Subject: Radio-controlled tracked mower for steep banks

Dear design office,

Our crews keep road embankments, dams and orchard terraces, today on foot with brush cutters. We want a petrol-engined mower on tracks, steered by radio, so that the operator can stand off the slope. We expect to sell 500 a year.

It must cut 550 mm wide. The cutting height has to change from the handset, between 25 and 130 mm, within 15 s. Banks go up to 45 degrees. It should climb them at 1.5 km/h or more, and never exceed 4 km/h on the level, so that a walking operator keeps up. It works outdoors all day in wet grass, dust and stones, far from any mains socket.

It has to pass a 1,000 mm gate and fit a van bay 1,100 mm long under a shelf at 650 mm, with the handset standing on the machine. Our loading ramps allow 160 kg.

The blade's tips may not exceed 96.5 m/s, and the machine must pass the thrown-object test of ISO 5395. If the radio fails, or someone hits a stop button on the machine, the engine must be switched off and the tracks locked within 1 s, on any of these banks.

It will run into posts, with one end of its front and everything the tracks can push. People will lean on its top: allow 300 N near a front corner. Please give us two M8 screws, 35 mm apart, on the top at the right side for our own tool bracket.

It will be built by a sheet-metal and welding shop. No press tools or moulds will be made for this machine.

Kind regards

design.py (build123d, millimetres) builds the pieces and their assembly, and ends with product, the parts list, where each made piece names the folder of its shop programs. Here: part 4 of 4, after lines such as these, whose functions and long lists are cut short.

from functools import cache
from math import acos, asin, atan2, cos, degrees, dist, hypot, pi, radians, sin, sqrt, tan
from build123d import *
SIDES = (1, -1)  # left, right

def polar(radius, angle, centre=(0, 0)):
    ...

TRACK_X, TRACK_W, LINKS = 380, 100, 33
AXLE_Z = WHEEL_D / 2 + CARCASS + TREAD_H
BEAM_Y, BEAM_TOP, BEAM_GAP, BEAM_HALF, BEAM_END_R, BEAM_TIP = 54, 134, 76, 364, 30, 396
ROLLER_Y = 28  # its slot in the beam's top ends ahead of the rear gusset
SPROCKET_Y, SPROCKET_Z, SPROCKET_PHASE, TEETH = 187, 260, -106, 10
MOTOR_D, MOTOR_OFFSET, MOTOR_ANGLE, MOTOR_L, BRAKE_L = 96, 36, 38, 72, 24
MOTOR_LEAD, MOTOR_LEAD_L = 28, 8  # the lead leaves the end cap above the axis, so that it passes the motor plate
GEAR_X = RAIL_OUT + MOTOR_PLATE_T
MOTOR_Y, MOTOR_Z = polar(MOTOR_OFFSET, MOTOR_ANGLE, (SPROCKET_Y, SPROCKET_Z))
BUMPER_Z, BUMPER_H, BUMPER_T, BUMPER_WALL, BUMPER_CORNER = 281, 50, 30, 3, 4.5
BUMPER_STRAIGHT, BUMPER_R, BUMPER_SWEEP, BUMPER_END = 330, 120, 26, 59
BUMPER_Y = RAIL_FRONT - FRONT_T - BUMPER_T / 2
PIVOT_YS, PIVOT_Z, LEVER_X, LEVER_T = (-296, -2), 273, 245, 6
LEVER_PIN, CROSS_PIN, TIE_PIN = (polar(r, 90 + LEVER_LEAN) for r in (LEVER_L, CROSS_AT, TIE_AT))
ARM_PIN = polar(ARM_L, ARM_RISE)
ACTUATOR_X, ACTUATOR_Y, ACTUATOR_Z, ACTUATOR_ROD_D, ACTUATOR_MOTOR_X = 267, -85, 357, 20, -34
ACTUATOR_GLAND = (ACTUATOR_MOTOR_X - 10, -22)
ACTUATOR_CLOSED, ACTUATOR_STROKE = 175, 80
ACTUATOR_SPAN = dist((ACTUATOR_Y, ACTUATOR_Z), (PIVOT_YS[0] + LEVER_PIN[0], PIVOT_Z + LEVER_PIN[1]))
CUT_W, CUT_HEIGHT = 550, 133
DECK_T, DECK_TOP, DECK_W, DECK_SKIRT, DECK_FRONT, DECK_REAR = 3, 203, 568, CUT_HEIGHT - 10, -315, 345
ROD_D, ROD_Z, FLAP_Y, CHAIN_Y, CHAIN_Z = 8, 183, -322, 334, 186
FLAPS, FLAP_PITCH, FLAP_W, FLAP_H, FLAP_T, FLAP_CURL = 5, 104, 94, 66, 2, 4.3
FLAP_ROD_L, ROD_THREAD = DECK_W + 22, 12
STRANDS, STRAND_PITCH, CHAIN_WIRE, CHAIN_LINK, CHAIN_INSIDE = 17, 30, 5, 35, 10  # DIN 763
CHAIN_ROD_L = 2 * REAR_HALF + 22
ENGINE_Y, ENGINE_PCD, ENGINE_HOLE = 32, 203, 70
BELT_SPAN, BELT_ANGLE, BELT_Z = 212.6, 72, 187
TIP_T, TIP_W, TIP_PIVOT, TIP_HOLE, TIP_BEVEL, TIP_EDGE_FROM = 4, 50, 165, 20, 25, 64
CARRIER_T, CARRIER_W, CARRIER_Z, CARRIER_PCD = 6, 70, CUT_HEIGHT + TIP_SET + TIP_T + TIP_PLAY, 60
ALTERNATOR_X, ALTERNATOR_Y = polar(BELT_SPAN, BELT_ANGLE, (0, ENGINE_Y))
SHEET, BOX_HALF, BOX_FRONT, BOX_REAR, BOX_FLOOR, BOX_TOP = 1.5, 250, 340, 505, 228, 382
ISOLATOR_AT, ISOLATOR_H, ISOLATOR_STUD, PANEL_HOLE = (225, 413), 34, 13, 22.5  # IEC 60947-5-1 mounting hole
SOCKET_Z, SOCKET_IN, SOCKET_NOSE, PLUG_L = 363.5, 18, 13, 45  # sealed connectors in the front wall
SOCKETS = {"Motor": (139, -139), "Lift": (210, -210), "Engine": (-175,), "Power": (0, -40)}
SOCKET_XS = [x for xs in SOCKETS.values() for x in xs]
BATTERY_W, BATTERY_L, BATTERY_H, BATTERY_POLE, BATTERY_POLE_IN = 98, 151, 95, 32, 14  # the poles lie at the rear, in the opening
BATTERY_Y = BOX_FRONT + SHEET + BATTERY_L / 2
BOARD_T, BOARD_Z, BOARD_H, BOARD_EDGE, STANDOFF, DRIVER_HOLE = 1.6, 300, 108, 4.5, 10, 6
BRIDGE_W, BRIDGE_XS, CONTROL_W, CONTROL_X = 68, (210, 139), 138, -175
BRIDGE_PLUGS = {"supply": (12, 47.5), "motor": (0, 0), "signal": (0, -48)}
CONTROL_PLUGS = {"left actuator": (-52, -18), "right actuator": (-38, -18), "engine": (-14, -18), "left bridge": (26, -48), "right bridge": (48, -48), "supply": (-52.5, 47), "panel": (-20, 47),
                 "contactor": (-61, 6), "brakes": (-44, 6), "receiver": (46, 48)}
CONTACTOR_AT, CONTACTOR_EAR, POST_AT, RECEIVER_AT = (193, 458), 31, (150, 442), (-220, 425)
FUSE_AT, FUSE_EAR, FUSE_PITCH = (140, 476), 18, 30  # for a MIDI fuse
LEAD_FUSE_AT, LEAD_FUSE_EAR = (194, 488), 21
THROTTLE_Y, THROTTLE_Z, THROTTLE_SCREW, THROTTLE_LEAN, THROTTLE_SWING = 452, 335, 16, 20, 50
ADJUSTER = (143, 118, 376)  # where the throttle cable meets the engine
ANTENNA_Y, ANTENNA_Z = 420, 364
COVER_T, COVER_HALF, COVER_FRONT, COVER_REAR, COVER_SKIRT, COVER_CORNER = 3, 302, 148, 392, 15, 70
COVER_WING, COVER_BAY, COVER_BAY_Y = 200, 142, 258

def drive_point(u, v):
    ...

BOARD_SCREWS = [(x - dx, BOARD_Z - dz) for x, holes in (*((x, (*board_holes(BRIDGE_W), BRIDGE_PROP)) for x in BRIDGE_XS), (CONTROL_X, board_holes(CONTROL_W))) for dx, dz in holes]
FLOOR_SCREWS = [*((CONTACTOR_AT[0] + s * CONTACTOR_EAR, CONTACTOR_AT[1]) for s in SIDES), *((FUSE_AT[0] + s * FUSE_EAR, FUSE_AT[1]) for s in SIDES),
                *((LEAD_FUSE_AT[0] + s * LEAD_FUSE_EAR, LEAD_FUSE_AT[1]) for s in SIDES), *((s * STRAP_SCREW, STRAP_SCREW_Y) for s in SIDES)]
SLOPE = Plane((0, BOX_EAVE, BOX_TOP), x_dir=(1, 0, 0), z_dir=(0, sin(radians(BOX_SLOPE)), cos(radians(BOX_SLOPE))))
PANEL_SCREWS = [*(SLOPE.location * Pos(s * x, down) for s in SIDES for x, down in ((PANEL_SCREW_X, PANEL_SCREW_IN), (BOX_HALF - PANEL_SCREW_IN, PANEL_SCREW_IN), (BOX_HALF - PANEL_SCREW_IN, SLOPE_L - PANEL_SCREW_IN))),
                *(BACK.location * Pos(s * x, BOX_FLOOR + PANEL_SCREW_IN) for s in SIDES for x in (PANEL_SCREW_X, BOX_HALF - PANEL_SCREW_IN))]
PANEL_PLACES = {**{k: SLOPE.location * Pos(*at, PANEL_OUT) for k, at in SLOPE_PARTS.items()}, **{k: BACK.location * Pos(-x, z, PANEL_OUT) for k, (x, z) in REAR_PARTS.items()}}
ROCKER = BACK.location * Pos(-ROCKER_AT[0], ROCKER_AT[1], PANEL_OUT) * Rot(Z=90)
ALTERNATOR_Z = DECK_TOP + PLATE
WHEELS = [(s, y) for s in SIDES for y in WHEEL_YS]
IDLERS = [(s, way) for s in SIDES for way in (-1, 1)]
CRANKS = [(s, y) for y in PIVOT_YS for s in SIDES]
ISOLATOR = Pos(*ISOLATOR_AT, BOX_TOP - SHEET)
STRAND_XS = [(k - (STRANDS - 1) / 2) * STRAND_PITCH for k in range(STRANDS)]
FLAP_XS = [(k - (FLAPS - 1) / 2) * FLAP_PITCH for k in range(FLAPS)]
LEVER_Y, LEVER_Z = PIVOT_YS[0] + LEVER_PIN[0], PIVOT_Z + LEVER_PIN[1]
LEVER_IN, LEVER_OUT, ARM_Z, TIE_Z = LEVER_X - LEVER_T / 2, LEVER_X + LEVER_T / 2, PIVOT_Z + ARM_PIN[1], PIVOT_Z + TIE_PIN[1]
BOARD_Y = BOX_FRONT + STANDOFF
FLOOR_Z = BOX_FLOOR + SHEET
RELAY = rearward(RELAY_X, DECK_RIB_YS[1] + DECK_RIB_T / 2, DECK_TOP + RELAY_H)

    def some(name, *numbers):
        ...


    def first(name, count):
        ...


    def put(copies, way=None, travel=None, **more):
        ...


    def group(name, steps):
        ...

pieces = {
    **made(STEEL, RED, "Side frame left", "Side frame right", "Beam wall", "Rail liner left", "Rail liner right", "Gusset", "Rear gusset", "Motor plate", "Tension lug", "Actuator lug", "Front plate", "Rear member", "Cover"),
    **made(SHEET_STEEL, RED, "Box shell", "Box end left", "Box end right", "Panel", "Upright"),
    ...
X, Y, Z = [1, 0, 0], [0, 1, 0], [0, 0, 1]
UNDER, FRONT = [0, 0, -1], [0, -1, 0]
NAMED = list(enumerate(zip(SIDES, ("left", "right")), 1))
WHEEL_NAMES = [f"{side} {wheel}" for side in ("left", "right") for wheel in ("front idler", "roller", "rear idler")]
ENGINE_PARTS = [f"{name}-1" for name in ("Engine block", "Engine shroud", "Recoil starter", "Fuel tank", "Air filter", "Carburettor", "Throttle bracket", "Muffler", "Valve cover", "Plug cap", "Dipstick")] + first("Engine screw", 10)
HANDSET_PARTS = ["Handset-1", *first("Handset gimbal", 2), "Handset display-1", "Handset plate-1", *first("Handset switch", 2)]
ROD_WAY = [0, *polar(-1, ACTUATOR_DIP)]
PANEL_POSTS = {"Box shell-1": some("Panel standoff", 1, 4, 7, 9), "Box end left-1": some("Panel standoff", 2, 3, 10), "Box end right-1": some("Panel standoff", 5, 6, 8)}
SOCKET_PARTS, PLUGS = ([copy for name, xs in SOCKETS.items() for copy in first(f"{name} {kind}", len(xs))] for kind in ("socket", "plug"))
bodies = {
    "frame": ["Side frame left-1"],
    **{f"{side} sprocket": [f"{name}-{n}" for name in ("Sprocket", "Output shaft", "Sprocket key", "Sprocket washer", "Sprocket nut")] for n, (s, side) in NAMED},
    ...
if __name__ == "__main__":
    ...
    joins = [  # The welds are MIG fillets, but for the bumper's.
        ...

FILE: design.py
        *([f"Lift lever-{n}", other, "weld"] for n in (1, 2) for other in ("Cross tube-1", f"Crank hub-{n}")),
        *([f"Rear crank-{n}", f"Crank hub-{n + 2}", "weld"] for n in (1, 2)),
        *(["Deck-1", other, "weld"] for other in (*first("Deck hanger", 4), *first("Deck corner", 4), *first("Slide nut", 2), *first("Sill stay", 4), "Deck baffle-1", "Deck sill-1", "Front rib-1", "Rear rib-1", "Engine bed-1")),  # ribs and bed are stitched
        *(["Deck sill-1", other, "weld"] for other in ("Deck baffle-1", *first("Sill stay", 4), *some("Deck corner", 3, 4))),
        *([f"Sill stay-{n}", other, "weld"] for n, other in enumerate(("Deck baffle-1", "Deck corner-3", "Deck baffle-1", "Deck corner-4"), 1)),
        *(["Engine bed-1", rib, "weld"] for rib in ("Front rib-1", "Rear rib-1")),
        *(["Rear rib-1", hanger, "weld"] for hanger in some("Deck hanger", 3, 4)),
        *(["Bumper-1", sleeve, "weld"] for sleeve in first("Bumper sleeve", 4)),  # the seams fill the countersinks, are dressed flush and carry the washers; drawn empty
        *(["Box shell-1", f"Box end {side}-1", "weld"] for side in ("left", "right")),  # tight all round; the seams also fill the bends' reliefs and the flanges' corners, which are drawn open
        *(["Cover-1", upright, "weld"] for upright in first("Upright", 2)),
        *([f"Wheel-{(n + 1) // 2}", f"Bearing outer ring-{n}", "press"] for n in range(1, 13)),
        *([f"Wheel-{n}", f"Circlip-{n}", "snap"] for n in range(1, 7)),
        *([f"Crank hub-{n}", f"Crank bush-{n}", "press"] for n in range(1, 5)),
        *([f"Side frame {side}-1", pin, "press"] for n, (s, side) in NAMED for pin in some("Pivot pin", n, n + 2)),
        *([f"Pivot pin-{n}", f"Ring pin-{n}", "snap"] for n in range(1, 5)),
        *([f"Tie rod-{n}", pin, "stake"] for n in (1, 2) for pin in some("Tie rod pin", n, n + 2)),  # the split pins go in straight, and their legs are bent over
        *([f"Hanger pin-{n}", f"Hanger clip-{n}", "snap"] for n in range(1, 5)),
        *([f"Side frame {side}-1", f"Rail clinch nut-{n}", "press"] for n, (s, side) in NAMED),
        *(["Deck-1", nut, "press"] for nut in first("Guard clinch nut", 4)),
        *(["Box shell-1", part, "press"] for part in (*first("Box clinch nut", 4), *first("Floor clinch nut", len(FLOOR_SCREWS) + 1), *first("Standoff", len(BOARD_SCREWS)))),
        *([holder, post, "press"] for holder, posts in PANEL_POSTS.items() for post in posts),
        *(["Bumper-1", cap, "press"] for cap in first("Bumper cap", 2)),
        *(["Cover-1", stud, "press"] for stud in first("Cover stud", 2)),
        ["Panel-1", "Rocker switch-1", "snap"],
        *([f"Actuator-{n}", f"Actuator wiper-{n}", "press"] for n in (1, 2)),
        ["Battery strap-1", "Battery pad-1", "glue"],
        ["Box shell-1", "Battery buffer-1", "glue"],
        ["Box shell-1", "Heat spreader-1", "glue"],  # thermal adhesive, on a patch that is masked from the coat
        *(["Heat spreader-1", pad, "glue"] for pad in first("Gap pad", 4)),
        *(["Panel-1", part, "glue"] for part in ("Gasket-1", *first("Louvre filter", 2))),
        *([f"Box end {side}-1", f"Vent filter-{n}", "glue"] for n, (s, side) in NAMED),
        ["Box shell-1", "Receiver-1", "glue"],  # a pad of double-sided foam tape
        ["Handset-1", "Cover-1", "rests"],  # only while parked: the operator carries it
    ]

    def hinge(name, on, at, axis=X, **more):
        return {"name": name, "type": "hinge", "on": on, "moves": name, "at": list(at), "axis": axis, **more}

    # The actuators' limit switches end the lift, at 20 and 150 mm of cut within a millimetre; at the top the deck is 14 clear of the motors.
    STROKE = [ACTUATOR_CLOSED + travel - ACTUATOR_SPAN for travel in (0, ACTUATOR_STROKE)]
    joints = [
        *(hinge(f"{side} sprocket", "frame", (s * TRACK_X, SPROCKET_Y, SPROCKET_Z)) for n, (s, side) in NAMED),
        *(hinge(name, "frame", (s * TRACK_X, y, AXLE_Z)) for name, (s, y) in zip(WHEEL_NAMES, WHEELS)),
        hinge("lift lever", "frame", (LEVER_X, PIVOT_YS[0], PIVOT_Z)),
        *(hinge(f"{side} crank", "frame", (s * LEVER_X, PIVOT_YS[1], PIVOT_Z)) for n, (s, side) in NAMED),
        *(hinge(f"{side} tie rod", "lift lever", (s * LEVER_X, PIVOT_YS[0] + TIE_PIN[0], TIE_Z)) for n, (s, side) in NAMED),
        *(hinge(f"{side} actuator", "frame", (s * ACTUATOR_X, ACTUATOR_Y, ACTUATOR_Z)) for n, (s, side) in NAMED),
        *({"name": f"{side} lift", "type": "slide", "on": f"{side} actuator", "moves": f"{side} actuator rod", "at": [s * ACTUATOR_X, ACTUATOR_Y, ACTUATOR_Z], "axis": ROD_WAY, "range": STROKE} for n, (s, side) in NAMED),
        hinge("deck", "lift lever", (LEVER_X, PIVOT_YS[0] + ARM_PIN[0], ARM_Z)),
        hinge("blade", "deck", (0, ENGINE_Y, DECK_TOP), UNDER),
        *(hinge(f"blade tip {n}", "blade", (0, ENGINE_Y + s * TIP_PIVOT, CUT_HEIGHT), Z, holds_by="load") for n, (s, side) in NAMED),  # flung outward by the blade's speed
        hinge("alternator rotor", "deck", (*drive_point(BELT_SPAN, 0), DECK_TOP), UNDER),
        *(hinge(f"flap {n}", "deck", (x, FLAP_Y, ROD_Z), slack=True, holds_by="load") for n, x in enumerate(FLAP_XS, 1)),
        *(hinge(f"chain {n}", "deck", (x, CHAIN_Y, CHAIN_Z), slack=True, holds_by="load") for n, x in enumerate(STRAND_XS, 1)),
        hinge("throttle lever", "frame", (BOX_HALF, THROTTLE_Y, THROTTLE_Z), range=[-THROTTLE_SWING, 0], holds_by=["Throttle-1", "Throttle lever-1"]),
    ]
    loops = [loop for n, (s, side) in NAMED for loop in (
        {"between": [f"{side} actuator rod", "lift lever"], "at": [s * ACTUATOR_X, LEVER_Y, LEVER_Z], "axis": X},
        {"between": [f"{side} tie rod", f"{side} crank"], "at": [s * LEVER_X, PIVOT_YS[1] + TIE_PIN[0], TIE_Z], "axis": X},
        {"between": ["deck", f"{side} crank"], "at": [s * LEVER_X, PIVOT_YS[1] + ARM_PIN[0], ARM_Z], "axis": X})]
    couples = [
        *({"follows": name, "drive": f"{name.split()[0]} sprocket", "between": [f"Wheel-{n}", f"Sprocket-{(n + 2) // 3}"], "belt": f"Track-{(n + 2) // 3}"} for n, name in enumerate(WHEEL_NAMES, 1)),  # the teeth drive the track, and the wheels roll on its inside
        {"follows": "alternator rotor", "drive": "blade", "between": ["Alternator pulley-1", "Engine pulley-1"], "belt": "V-belt-1"},
    ]
    drives = [
        *({"joint": f"{side} sprocket", "by": [f"Gear case-{n}", f"Output shaft-{n}"], "rated": 58, "peak": 110, "speed": 450, "brake": True} for n, (s, side) in NAMED),
        *({"joint": f"{side} lift", "by": [f"Actuator-{n}", f"Actuator rod-{n}"], "rated": 1000, "peak": 1200, "speed": 7, "brake": True} for n, (s, side) in NAMED),  # wired in parallel as one axis; the brake is the self-locking screw
        {"joint": "blade", "by": ["Engine block-1", "Crankshaft-1"], "rated": 14, "peak": 15, "speed": 19200, "brake": False},
    ]

    def out(s, sign=1):
        return [s * sign, 0, 0]

    def side_weldment(n, s, side):
        return group(f"{side} frame", [
            put(f"Side frame {side}-1"), put(f"Rail clinch nut-{n}", UNDER, 10), put(f"Rail liner {side}-1", out(s, -1), 30), put(f"Motor plate-{n}", out(s), 20), put([f"Gusset-{n}", f"Rear gusset-{n}"], [s, 0, 1], 30), put(f"Actuator lug-{n}", Z, 20),
            put(some("Tension lug", 4 * n - 3, 4 * n - 1), out(s), 20), put(f"Beam wall-{n}", UNDER, 20), put(some("Tension lug", 4 * n - 2, 4 * n), out(s, -1), 20)])

    def wheel_set(n, s):
        return group(WHEEL_NAMES[n - 1], [
            put(f"Wheel-{n}"), put([f"Bearing outer ring-{2 * n - 1}", f"Bearing inner ring-{2 * n - 1}"], out(s), 50), put(f"Middle spacer-{n}", out(s), 40),
            put([f"Bearing outer ring-{2 * n}", f"Bearing inner ring-{2 * n}"], out(s), 30), put(f"Circlip-{n}", out(s), 15), put(f"Axle-{n}", out(s), 70),
            put(f"Outer spacer-{2 * n - 1}", out(s, -1), 30), put(f"Outer spacer-{2 * n}", out(s), 30)])

    def tensioner(n, s, wall, way):
        inward_way = [0, -way, 0]
        return [group(f"tensioner {n}", [put(f"Tensioner eye-{n}"), put(f"Tension rod-{n}", out(s, wall), 20), put(f"Tension nut-{2 * n - 1}", inward_way, 70)]),
                put(f"@tensioner {n}", [0, way, 0], 65), put(f"Tension nut-{2 * n}", inward_way, 65)]

    def running_gear(n, s):
        steps = []
        for w in range(3 * n - 2, 3 * n + 1):
            steps += [wheel_set(w, s), put("@" + WHEEL_NAMES[w - 1], UNDER, 110)]
            if WHEELS[w - 1][1] == ROLLER_Y:
                steps += [put(f"Roller washer-{2 * n - 1}", out(s), 10), put(f"Roller bolt-{n}", out(s), 112), put(f"Roller washer-{2 * n}", out(s, -1), 25), put(f"Roller nut-{n}", out(s, -1), 25)]
            else:
                way = 1 if WHEELS[w - 1][1] > BEAM_Y else -1
                k = IDLERS.index((s, way)) + 1
                steps += [*tensioner(2 * k - 1, s, 1, way), *tensioner(2 * k, s, -1, way), put(f"Idler bolt-{k}", out(s), 122), put(f"Idler nut-{k}", out(s, -1), 25)]
        return [*steps, put([f"{name}-{n}" for name in ("Gear case", "Track motor", "Motor brake", "Output shaft")], out(s), 130), put(some("Gear case screw, thread lock", *range(4 * n - 3, 4 * n + 1)), out(s), 25),
                put(f"Sprocket key-{n}", [0, *polar(1, SPROCKET_PHASE)], 10), put(f"Sprocket-{n}", out(s), 60), put(f"Sprocket washer-{n}", out(s), 25), put(f"Sprocket nut-{n}", out(s), 25)]

    def through_back(copies, *moves):
        """Into the box through its open back."""
        return put(copies, path=[*map(list, moves), [0, 160, 0]])

    def panel_posts(holder):
        return [put(post, -PANEL_SCREWS[int(post.split("-")[1]) - 1].z_axis.direction, 10) for post in PANEL_POSTS[holder]]

    # Each weldment is coated after its last seam, before bushes, pins and bearings go in. The box is wired on the bench; the panel hangs on its loom until it is closed.
    order = [
        *(side_weldment(n, s, side) for n, (s, side) in NAMED),
        put("@left frame"), put("Rear member-1", out(-1), 30), put("@right frame", out(-1), 30), put("Front plate-1", FRONT, 20),
        *(step for n, (s, side) in NAMED for step in running_gear(n, s)),

        group("lever", [put("Cross tube-1"), *(put(f"{name}-{n}", out(s), 30) for name in ("Lift lever", "Crank hub", "Crank bush") for n, (s, side) in NAMED)]),
        put("@lever", Z, 80),
        *(step for n, (s, side) in NAMED for step in (
            group(f"{side} crank", [put(f"Rear crank-{n}"), put(f"Crank hub-{n + 2}", out(s), 30), put(f"Crank bush-{n + 2}", out(s), 30)]), put(f"@{side} crank", out(s, -1), 40))),
        *(step for n, (s, y) in enumerate(CRANKS, 1) for step in (put(f"Thrust washer-{n}", Z, 60), put(f"Pivot pin-{n}", out(s), 63), put(f"Pivot washer-{n}", out(s, -1), 15), put(f"Ring pin-{n}", Z, 28))),
        *(step for n, (s, side) in NAMED for step in (put(f"Tie rod-{n}", out(s, -1), 25), put(some("Tie rod washer", n, n + 2), out(s), 9), put(some("Tie rod pin", n, n + 2), Z, 18))),

        group("deck", [
            put("Deck-1"), put(first("Guard clinch nut", 4), Z, 10), put(first("Deck hanger", 4), Z, 20), put(["Front rib-1", "Rear rib-1"], Z, 90), put("Engine bed-1", Z, 50),
            put([*first("Sill stay", 4), *first("Slide nut", 2)], UNDER, 80), put(["Deck baffle-1", *first("Deck corner", 4)], UNDER, 80), put("Deck sill-1", UNDER, 20),
            put("Ignition relay-1", Y, 20), put("Relay bolt-1", Y, 20), put("Relay nut-1", FRONT, 12),
            put("Jack nut-2", FRONT, 10), put("Jack nut-1", Y, 10), put("Jack screw-1", FRONT, 62),
            group("alternator", [put(["Alternator-1", "Alternator shaft-1"]), put("Alternator plate-1", UNDER, 45), put(first("Alternator screw, thread lock", 4), UNDER, 20), put("Alternator key-1", X, 8),
                                 put("Alternator pulley-1", UNDER, 25), put("Pulley washer-1", UNDER, 10), put("Pulley bolt, thread lock-1", UNDER, 20)]),
            put("@alternator", Z, 50), put(first("Slide washer", 2), Z, 10), put(first("Slide bolt", 2), Z, 25),
            put([*ENGINE_PARTS, "Crankshaft-1"], Z, 200), put(first("Engine washer", 3), UNDER, 10), put(first("Engine bolt, thread lock", 3), UNDER, 28), put("Crankshaft key-1", X, 10), put("Engine pulley-1", UNDER, 55),
            put("Blade hub-1", UNDER, 40), put("Blade washer-1", UNDER, 10), put("Blade bolt-1", UNDER, 42),
            put("V-belt-1", in_place="wound"),  # endless: it goes over the hub and both pulleys while the alternator is slid in, and the jack screw tensions it
            put("Belt guard-1", UNDER, 65), put(first("Guard bolt, thread lock", 4), UNDER, 15),
            group("blade", [put("Blade carrier-1"), put(first("Blade tip", 2), UNDER, 10), put(first("Tip sleeve", 2), UNDER, 15), put(first("Tip washer", 2), Z, 10), put(first("Tip bolt, thread lock", 2), Z, 20)]),  # then balanced on a cone, which is no step here
            put("@blade", UNDER, 40), put(first("Carrier bolt, thread lock", 4), UNDER, 28),
            put([*first("Flap", FLAPS), *first("Flap spacer", 2)], UNDER, 80), put("Flap rod-1", X, FLAP_ROD_L), put("Flap rod nut-1", X, 15), put("Flap rod nut-2", out(-1), 15),
            put(first("Chain", STRANDS), path=[[0, 0, -20], [0, 40, 0]]), put("Chain rod-1", X, CHAIN_ROD_L), put("Chain rod nut-1", X, 15), put("Chain rod nut-2", out(-1), 15)]),
        put("@deck", UNDER, 420),
        *(step for n, (s, y) in enumerate(CRANKS, 1) for step in (put(f"Hanger washer-{n}", Z, 50), put(f"Hanger pin-{n}", path=[[-45 * s, 0, 0], [0, -20, 220]]), put(f"Hanger shim-{n}", out(s), 6), put(f"Hanger clip-{n}", Z, 20))),
        *(step for n, (s, side) in NAMED for step in (
            group(f"{side} actuator", [put([f"{name}-{n}" for name in ("Actuator", "Actuator wiper", "Actuator rod")]), put(f"Eye sleeve-{n}", out(s, -1), 25), put(f"Lug sleeve-{n}", out(s), 25)]), put(f"@{side} actuator", Z, 60),
            *(step for k, way in ((n, 1), (n + 2, -1)) for step in (put(f"Eye washer-{k}", out(s, way), 10), put(f"Eye screw-{k}", out(s, way), 52), put(f"Eye nut-{k}", out(s, -way), 20))))),
        *(put(track, in_place="wound") for track in first("Track", 2)),  # endless: worked over the wheels while the idlers are slid in, then tensioned

        group("box", [
            put("Box shell-1"), put(first("Box clinch nut", 4), Z, 10), put(first("Floor clinch nut", len(FLOOR_SCREWS) + 1), UNDER, 10), *panel_posts("Box shell-1"), put(first("Standoff", len(BOARD_SCREWS)), FRONT, 15),
            *(step for n, (s, side) in NAMED for step in (group(f"{side} end", [put(f"Box end {side}-1"), *panel_posts(f"Box end {side}-1")]), put(f"@{side} end", out(s), 25))),
            *(put(f"Vent filter-{n}", out(s, -1), 10) for n, (s, side) in NAMED), put("Battery buffer-1", Z, 25), through_back("Heat spreader-1", (0, 20, 0), (-20, 0, 0)), through_back(first("Gap pad", 4), (0, 10, 0), (-20, 0, 0)),
            put(SOCKET_PARTS, FRONT, 25), through_back(first("Socket nut", len(SOCKET_XS)), (0, 20, 0), (0, 0, -40)),
            through_back("Tie mount-1", (0, 0, -30)), through_back("Tie mount screw-1", (0, 0, -30)), put("Tie mount nut-1", Z, 12),
            put(["Antenna-1", "Antenna cap-1"], out(-1), 15), put("Antenna nut-1", X, 12),
            *(step for s, boards in zip(SIDES, (first("Bridge board", 2), "Control board-1")) for step in (
                through_back(boards, (0, 25, 0), (-20 * s, 0, 8)), through_back([f"Board screw-{n}" for n, (x, z) in enumerate(BOARD_SCREWS, 1) if s * x > 0], (0, 40, 0), (-20 * s, 0, 8)))),
            put(["Throttle-1", "Throttle lever-1"], X, 20), through_back(first("Throttle screw", 2), (-30, 0, 0)),
            through_back("Isolator-1", (0, 0, -16), (-25, 0, 0), (0, 0, -15)), put("Isolator nut-1", Z, 20), put("Isolator lever-1", Z, 10), put("Isolator screw-1", Z, 12),
            through_back("Receiver-1", (20, 0, 30)), through_back("Earth post-1", (0, 0, 30)), through_back("Contactor-1", (0, 0, 40), (-10, 0, 0)), through_back(["Fuse-1", "Lead fuse-1"], (0, 0, 30)),
            put(first("Floor screw, thread lock", 6), Z, 14)]),
        put("@box", Y, 180), put(first("Box screw, thread lock", 4), UNDER, 55), put(PLUGS, FRONT, 12),
        group("cover", [put("Cover-1"), put(first("Upright", 2), UNDER, 20), put(first("Cover stud", 2), Z, 15), put(first("Bracket washer", 2), Z, 10), put(first("Bracket bolt", 2), Z, 20), put(first("Bracket nut", 2), UNDER, 15)]),
        put("@cover", Z, 80), put(first("Upright washer", 2), Z, 10), put(first("Upright bolt, thread lock", 2), Z, 15), *(through_back(f"Cover nut-{n}", (0, 0, -14), (-25 * s, 0, 0), (0, 0, -15)) for n, (s, side) in NAMED),
        *(put(battery, path=[[0, 0, 22], [0, 170, 0]]) for battery in first("Battery", 2)),
        group("strap", [put("Battery strap-1"), put("Battery pad-1", UNDER, 100)]), put("@strap", path=[[0, 0, 25], [0, 100, 0]]), put(some("Floor screw, thread lock", 7, 8), Z, 14),
        group("panel", [put("Panel-1"), *(step for n, (name, place) in enumerate(PANEL_PLACES.items(), 1) for step in (put(f"{name}-1", place.z_axis.direction, 45), put(f"Panel nut-{n}", -place.z_axis.direction, 42))),
                        put("Rocker switch-1", Y, 22), put("Gasket-1", FRONT, 10), put(first("Louvre filter", 2), FRONT, 10)]),
        put("@panel", Y, 130), put(first("Panel screw, thread lock", 6), SLOPE.z_dir, 14), put(some("Panel screw, thread lock", 7, 8, 9, 10), Y, 14),
        group("bumper", [put("Bumper-1"), put(first("Bumper sleeve", 4), FRONT, 35), *(put(f"Bumper cap-{n}", [*polar(1, 90 - s * (90 - BUMPER_SWEEP)), 0], 20) for n, (s, side) in NAMED)]), put("@bumper", FRONT, 80), put(first("Bumper washer", 4), FRONT, 10), put(first("Bumper screw", 4), FRONT, 45),
        put(HANDSET_PARTS, Z, 30),
    ]

    def cable(d, finish, *corners, bend=3.6):
        """A cable along a polyline, bent to so many diameters. A corner is on the frame unless it names its body, or hangs free."""
        points, through = [Vector(*c[:3]) for c in corners], []
        ways = [(b - a).normalized() for a, b in zip(points, points[1:])]
        for corner, p, before, after in zip(corners, points, ways[:1] + ways, ways + ways[-1:]):
            if corner[3:] == (None,):
                continue
            reach = bend * d * tan(radians(before.get_angle(after)) / 2)
            for q, way in ((p - before * reach, before), (p + after * reach, after)) if reach > 0.01 else ((p, after),):
                through.append([corner[3] if len(corner) > 3 else "frame", [round(v, 2) for v in q], [round(v, 4) for v in way]])
        return {"d": d, "finish": finish, "through": through}

    def plug(board_x, at, pin=0, out=8):
        return board_x - at[0] + pin, BOARD_Y + BOARD_T + out, BOARD_Z - at[1]

    def lead(board_x, at, out, pin=0):
        """From a plug, straight out from its board."""
        return plug(board_x, at, pin), plug(board_x, at, pin, out)

    def control(name, out, pin=0):
        return lead(CONTROL_X, CONTROL_PLUGS[name], out, pin)

    def inlet(x, run):
        """From a socket, straight into the box."""
        return (x, BOX_FRONT + SOCKET_IN, SOCKET_Z), (x, BOX_FRONT + SOCKET_IN + run, SOCKET_Z)

    def outlet(x, run):
        return (x, BOX_FRONT - PLUG_L, SOCKET_Z), (x, BOX_FRONT - PLUG_L - run, SOCKET_Z)

    def terminal(device, depth=40):
        return tuple((PANEL_PLACES[device] * Pos(0, 0, -depth)).position)

    def on_deck(*points):
        return [(*p, "deck") for p in points]

    def hanging(*points):
        return [(*p, None) for p in points]

    LIVE, EARTH, SHEATH = "red rubber", "black rubber", "#18181a rubber"
    PLUS, LINK_A, LINK_B, MINUS = ((s * BATTERY_W / 2 + dx, BATTERY_Y + BATTERY_L / 2 - BATTERY_POLE_IN, FLOOR_Z + BATTERY_H + 5) for s in SIDES for dx in (BATTERY_POLE, -BATTERY_POLE))
    FUSE_IN, FUSE_OUT = ((FUSE_AT[0], FUSE_AT[1] + s * FUSE_PITCH / 2, FLOOR_Z + 29) for s in SIDES)
    LEAD_OUT, LEAD_IN = ((LEAD_FUSE_AT[0] + dx, LEAD_FUSE_AT[1], FLOOR_Z + 29) for dx in (10, -10))
    ISOLATOR_IN, ISOLATOR_OUT = (tuple((ISOLATOR * Pos(0, s * ISOLATOR_STUD, -ISOLATOR_H - 14)).position) for s in SIDES)
    AUX_IN, AUX_OUT = (tuple((ISOLATOR * Pos(s * ISOLATOR_STUD, 0, -ISOLATOR_H - 7)).position) for s in SIDES)
    CONTACTOR_IN, CONTACTOR_OUT = ((CONTACTOR_AT[0] + dx, CONTACTOR_AT[1], FLOOR_Z + 57) for dx in (12, -12))
    COIL, POST = (CONTACTOR_AT[0], CONTACTOR_AT[1] + 14, FLOOR_Z + 54), (*POST_AT, FLOOR_Z + 29)
    CHARGE, CHARGE_EARTH = ((ALTERNATOR_X + dx, ALTERNATOR_Y, ALTERNATOR_Z + 134) for dx in (-15, 15))
    SOLENOID, ROCKER_TAGS = (-95, ENGINE_Y + 108, DECK_TOP + 85), tuple((ROCKER * Pos(0, 0, -17)).position)
    RELAY_IN, RELAY_OUT = (tuple((RELAY * Pos(56, 0, z)).position) for z in (20, 8))
    LOOP_Z, LUG_Z = 240, ALTERNATOR_Z + 149  # the leads to the deck hang down to the first, and rise again to be tied over the alternator
    LEFT, RIGHT = BRIDGE_XS
    MOTOR_XS, LIFT_XS, (ENGINE_X,), (PLUS_X, MINUS_X) = SOCKETS.values()

    def to_motor(s):
        cap = GEAR_X - MOTOR_L - BRAKE_L - MOTOR_LEAD_L
        return (s * 158, MOTOR_Y, MOTOR_Z + MOTOR_LEAD), (s * cap, MOTOR_Y, MOTOR_Z + MOTOR_LEAD)

    def to_actuator(s, side):
        x, y = s * (ACTUATOR_X + ACTUATOR_GLAND[0]), ACTUATOR_Y + ACTUATOR_GLAND[1]
        return (s * 205, 165, 366), (s * 226, 40, 344), (x, -55, 346), (x, y + 16, ACTUATOR_Z, f"{side} actuator"), (x, y, ACTUATOR_Z, f"{side} actuator")

    # Rails
    #   Battery, 24 V 12 Ah, behind the 100 A fuse (16 mm2): the isolator and the 15 A lead fuse, and nothing else.
    #   Main, behind the isolator (16 mm2): the contactor, and through the two power plugs the alternator (28 V 32 A) and the starter's solenoid. The minus lead is the engine's only earth.
    #   Drive, 24 V 2 x 19 A and 2 x 36 A at the peak, behind the contactor (6 mm2) and two 25 A fuses side by side on each bridge board, which makes 12 V 0.5 A for its gate drivers and 5 V for its current limit.
    #   Control, 24 V 8 A, behind the lead fuse, the isolator's auxiliary contact (1.5 mm2), a 10 A fuse and the rocker switch: the meter, and 5 V 0.5 A for controller and receiver.
    #     With the isolator off it is dead even while the alternator turns, so the engine stops. The socket charges through it, 29 V 5 A, while the isolator is on.
    #   RUN, 24 V 7 A, behind the stop button: contactor coil, both brakes, relays, actuators, starter solenoid and lamp.
    # Loads and inputs
    #   Track motors, 19 A; the bridge's comparators cut off at 36 A, driving or braking: bridge board J2, 2 x 4 mm2, the motor plugs' 50 A poles. They have no encoders.
    #   Their brakes, 0.6 A each to release: control board J7 behind a 2 A resettable fuse, 2 x 0.34 mm2 each, the motor plugs' small poles. Both close if either bridge loses its supply, its return or its signal lead.
    #   Actuators, 1.3 A each, with their own limit switches: relays K1 and K2, control board J3 and J4, 2 x 0.75 mm2, lift plugs.
    #   Starter solenoid, 2 A: relay K3; ignition relay's coil, 0.08 A: relay K4; both on J5, 2 x 0.75 mm2, engine plug, and back through the block.
    #     The ignition relay sits on the deck and earths the magneto there while its coil is dead, so a pulled plug or a broken lead stops the engine.
    #   Stop button, NC: J2. It cuts RUN, so the brakes close whatever the controller or the rolling motors do, drives and lift lose power, and the engine stops.
    #   Rocker switch, start button, lamp, meter and socket share J2 (VH, 1 mm2; XH takes 0.34 mm2 for the signals). Contactor coil J6, receiver J11.
    #   Bridge signals and temperatures: J9 and J10; the earth core of each has a 0.5 A resettable fuse, so that it can't take a motor's return.
    # The controller's program is left out: it must mix the sticks, turn the current down to 19 A after 10 s above it or above 85 C, and stop all 0.5 s after the last radio pulse
    # Each lead is one sheath, without its cores, lugs, boots and board plug, and without the ties that hold it to box, frame and engine
    cables = [
        cable(7, EARTH, LINK_A, LINK_B),
        cable(7, LIVE, PLUS, (140, 486, 329), FUSE_IN),
        cable(7, LIVE, FUSE_OUT, (142, 455, 325), ISOLATOR_IN),
        cable(7, LIVE, ISOLATOR_OUT, (228, 410, 290), CONTACTOR_IN),
        cable(7, EARTH, MINUS, (-73, 427, 339), (136, 433, 339), POST),
        cable(7, LIVE, CONTACTOR_IN, (190, 445, 340), (120, 425, 368), (5, 414, 364), *inlet(PLUS_X, 24)[::-1]),
        cable(7, EARTH, POST, (115, 418, 349), (-34, 417, 358), *inlet(MINUS_X, 26)[::-1]),
        cable(5, LIVE, CONTACTOR_OUT, (190, 425, 280), *lead(LEFT, BRIDGE_PLUGS["supply"], 40, 3.6)[::-1]),
        cable(5, LIVE, CONTACTOR_OUT, (155, 410, 284), *lead(RIGHT, BRIDGE_PLUGS["supply"], 40, 3.6)[::-1]),
        cable(5, EARTH, POST, (180, 415, 253), *lead(LEFT, BRIDGE_PLUGS["supply"], 32, -3.6)[::-1]),
        cable(5, EARTH, POST, *lead(RIGHT, BRIDGE_PLUGS["supply"], 32, -3.6)[::-1]),

        cable(8, SHEATH, *lead(LEFT, BRIDGE_PLUGS["motor"], 39), *inlet(MOTOR_XS[0], 31)[::-1]),
        cable(8, SHEATH, *lead(RIGHT, BRIDGE_PLUGS["motor"], 40), (125, 395, 373), (-91, 399, 373), *inlet(MOTOR_XS[1], 28)[::-1]),
        cable(3.5, SHEATH, *control("brakes", 30, 2.5), (-110, 390, 347), (110, 390, 352), *inlet(MOTOR_XS[0], 16)[::-1]),
        cable(3.5, SHEATH, *control("brakes", 30, -2.5), *inlet(MOTOR_XS[1], 16)[::-1]),
        cable(5, SHEATH, *control("left actuator", 30), (-107, 384, 356), (-60, 428, 361), (150, 414, 359), *inlet(LIFT_XS[0], 20)[::-1]),
        cable(5, SHEATH, *control("right actuator", 28), *inlet(LIFT_XS[1], 22)[::-1]),
        cable(5, SHEATH, *control("engine", 36), *inlet(ENGINE_X, 26)[::-1]),
        cable(4, SHEATH, *control("left bridge", 32), (-110, 405, 353), (150, 401, 355), *lead(LEFT, BRIDGE_PLUGS["signal"], 26)[::-1]),
        cable(4, SHEATH, *control("right bridge", 42), (-110, 412, 351), (96, 411, 350), *lead(RIGHT, BRIDGE_PLUGS["signal"], 26)[::-1]),

        *(cable(10, SHEATH, *outlet(x, 20), *to_motor(s)) for s, x in zip(SIDES, MOTOR_XS)),
        *(cable(5, SHEATH, *outlet(x, 20), *to_actuator(s, side)) for (n, (s, side)), x in zip(NAMED, LIFT_XS)),
        # The four that cross to the deck hang in loops that are long enough for the whole lift, 130 up and down and 42 fore and aft.
        cable(7, LIVE, *outlet(PLUS_X, 26), (-24, 269, LOOP_Z), *hanging((-24, 220, LOOP_Z), (-24, 220, LUG_Z)), *on_deck((22, 226, LUG_Z), CHARGE)),
        cable(7, EARTH, *outlet(MINUS_X, 26), (-44, 269, LOOP_Z), *hanging((-44, 196, LOOP_Z), (-44, 196, LUG_Z)), *on_deck((14, 196, LUG_Z), (70, 198, LUG_Z), CHARGE_EARTH)),
        cable(5, SHEATH, *outlet(ENGINE_X, 22), (-170, 273, LOOP_Z), *hanging((-80, 180, LOOP_Z), (-80, 182, LUG_Z)), *on_deck((22, 182, LUG_Z), (22, 176, 296), (-20, *RELAY_IN[1:]), RELAY_IN)),
        cable(5, SHEATH, (BOX_HALF + 6, THROTTLE_Y - 30, THROTTLE_Z), (BOX_HALF + 14, 322, THROTTLE_Z - 10), (150, 315, LOOP_Z + 4), *hanging((141, 200, LOOP_Z + 4), (ADJUSTER[0], 210, ADJUSTER[2])),
              *on_deck((ADJUSTER[0], ADJUSTER[1] + 45, ADJUSTER[2]), ADJUSTER), bend=8),  # the throttle's Bowden cable passes behind and under the motor's lead

        cable(7, EARTH, *on_deck(CHARGE_EARTH, (122, 218, 341), (112, 175, 285), (55, 101, 285))),
        cable(7, LIVE, *on_deck(CHARGE, (40, 184, 341), (36, 172, 284), (0, 138, 284), (SOLENOID[0] + 15, SOLENOID[1] - 6, SOLENOID[2]))),
        cable(5, SHEATH, *on_deck(RELAY_OUT, (-30, *RELAY_OUT[1:]), (-40, 160, 272), (-70, 170, 288), SOLENOID)),  # to the engine's loom: solenoid, magneto and block

        cable(3, LIVE, FUSE_OUT, (165, 484, 268), LEAD_IN),
        cable(3, LIVE, LEAD_OUT, (236, 470, 280), (238, 425, 310), AUX_IN),
        cable(3, LIVE, AUX_OUT, (150, 436, 345), (-112, 436, 352), *control("supply", 70, -2.5)[::-1]),
        cable(3, EARTH, *control("supply", 40, 2.5), (-112, 470, 336), MINUS),
        cable(3.5, SHEATH, *control("contactor", 56), (-108, 430, 356), (150, 440, 354), (190, 472, 312), COIL),
        cable(8, SHEATH, *control("panel", 40), (-204, 400, 298), (-195, 437, 329), (-130, 415, 335), (-126, 403, 259), (-189, 439, 249), (-137, 478, 288), ROCKER_TAGS),  # the panel's loom, with a loop to lay the panel aside
        cable(5, SHEATH, ROCKER_TAGS, (-125, 455, 295), terminal("Stop button")),
        cable(5, SHEATH, ROCKER_TAGS, (-150, 455, 297), terminal("Lamp")),
        cable(5, SHEATH, terminal("Lamp"), (-187, 455, 301), terminal("Start button")),
        cable(5, SHEATH, terminal("Lamp"), (-180, 450, 318), terminal("Meter", 24)),
        cable(5, SHEATH, ROCKER_TAGS, (-160, 475, 270), terminal("Charging socket", 24)),
        cable(3, SHEATH, *control("receiver", 30), (RECEIVER_AT[0], RECEIVER_AT[1] - 13, FLOOR_Z + 8)),
        cable(2, SHEATH, (10 - BOX_HALF, ANTENNA_Y, ANTENNA_Z), (RECEIVER_AT[0] - 8, ANTENNA_Y, ANTENNA_Z), (RECEIVER_AT[0] - 8, RECEIVER_AT[1], FLOOR_Z + 15)),
    ]

    product = {
        "name": "Remote-controlled tracked slope mower 550",
        "yearly": 500,
        "pieces": pieces, "bodies": bodies, "joins": joins, "joints": joints, "loops": loops, "couples": couples, "drives": drives, "order": order, "cables": cables,
        "rolls": {"along": FRONT, "wheels": [[name, f"Wheel-{n}"] for n, name in enumerate(WHEEL_NAMES, 1) if "idler" in name], "driven_by": "left rear idler"},  # it runs on its tracks, which the sprockets drive; the idlers ride on them 25 above the floor
        "tools": [{"on": "Blade carrier-1", "at": [0, ENGINE_Y, CARRIER_Z], "payload_kg": 0}],
        "stops": [{"joint": "throttle lever", "at": at, "between": ["Throttle lever-1", "Throttle-1"]} for at in (-THROTTLE_SWING, 0)],
        "show": [{"move": {"left lift": STROKE[0], "blade": 720}, "seconds": 2}, {"move": {"left sprocket": 360, "right sprocket": 360, "blade": 2160}, "seconds": 2.5, "steady": True}, {"move": {"left lift": STROKE[1], "blade": 2880}, "seconds": 2}],
        "spec": {"size": [860, 950, 580], "grams": 144000, "volts": 24, "use": "vehicle, outdoor", "rpm": 3200,
                 "loads": [{"on": "Bumper-1", "newtons": 2300, "way": Y, "at": [430, BUMPER_Y + 15, BUMPER_Z]},  # all that the tracks can push, at one end
                           {"on": "Cover-1", "newtons": 300, "way": UNDER, "at": [COVER_WING, COVER_FRONT + 30, BOX_TOP + COVER_T]},
                           *({"joint": f"{side} sprocket", "newton_metres": 110} for side in ("left", "right"))]},
    }
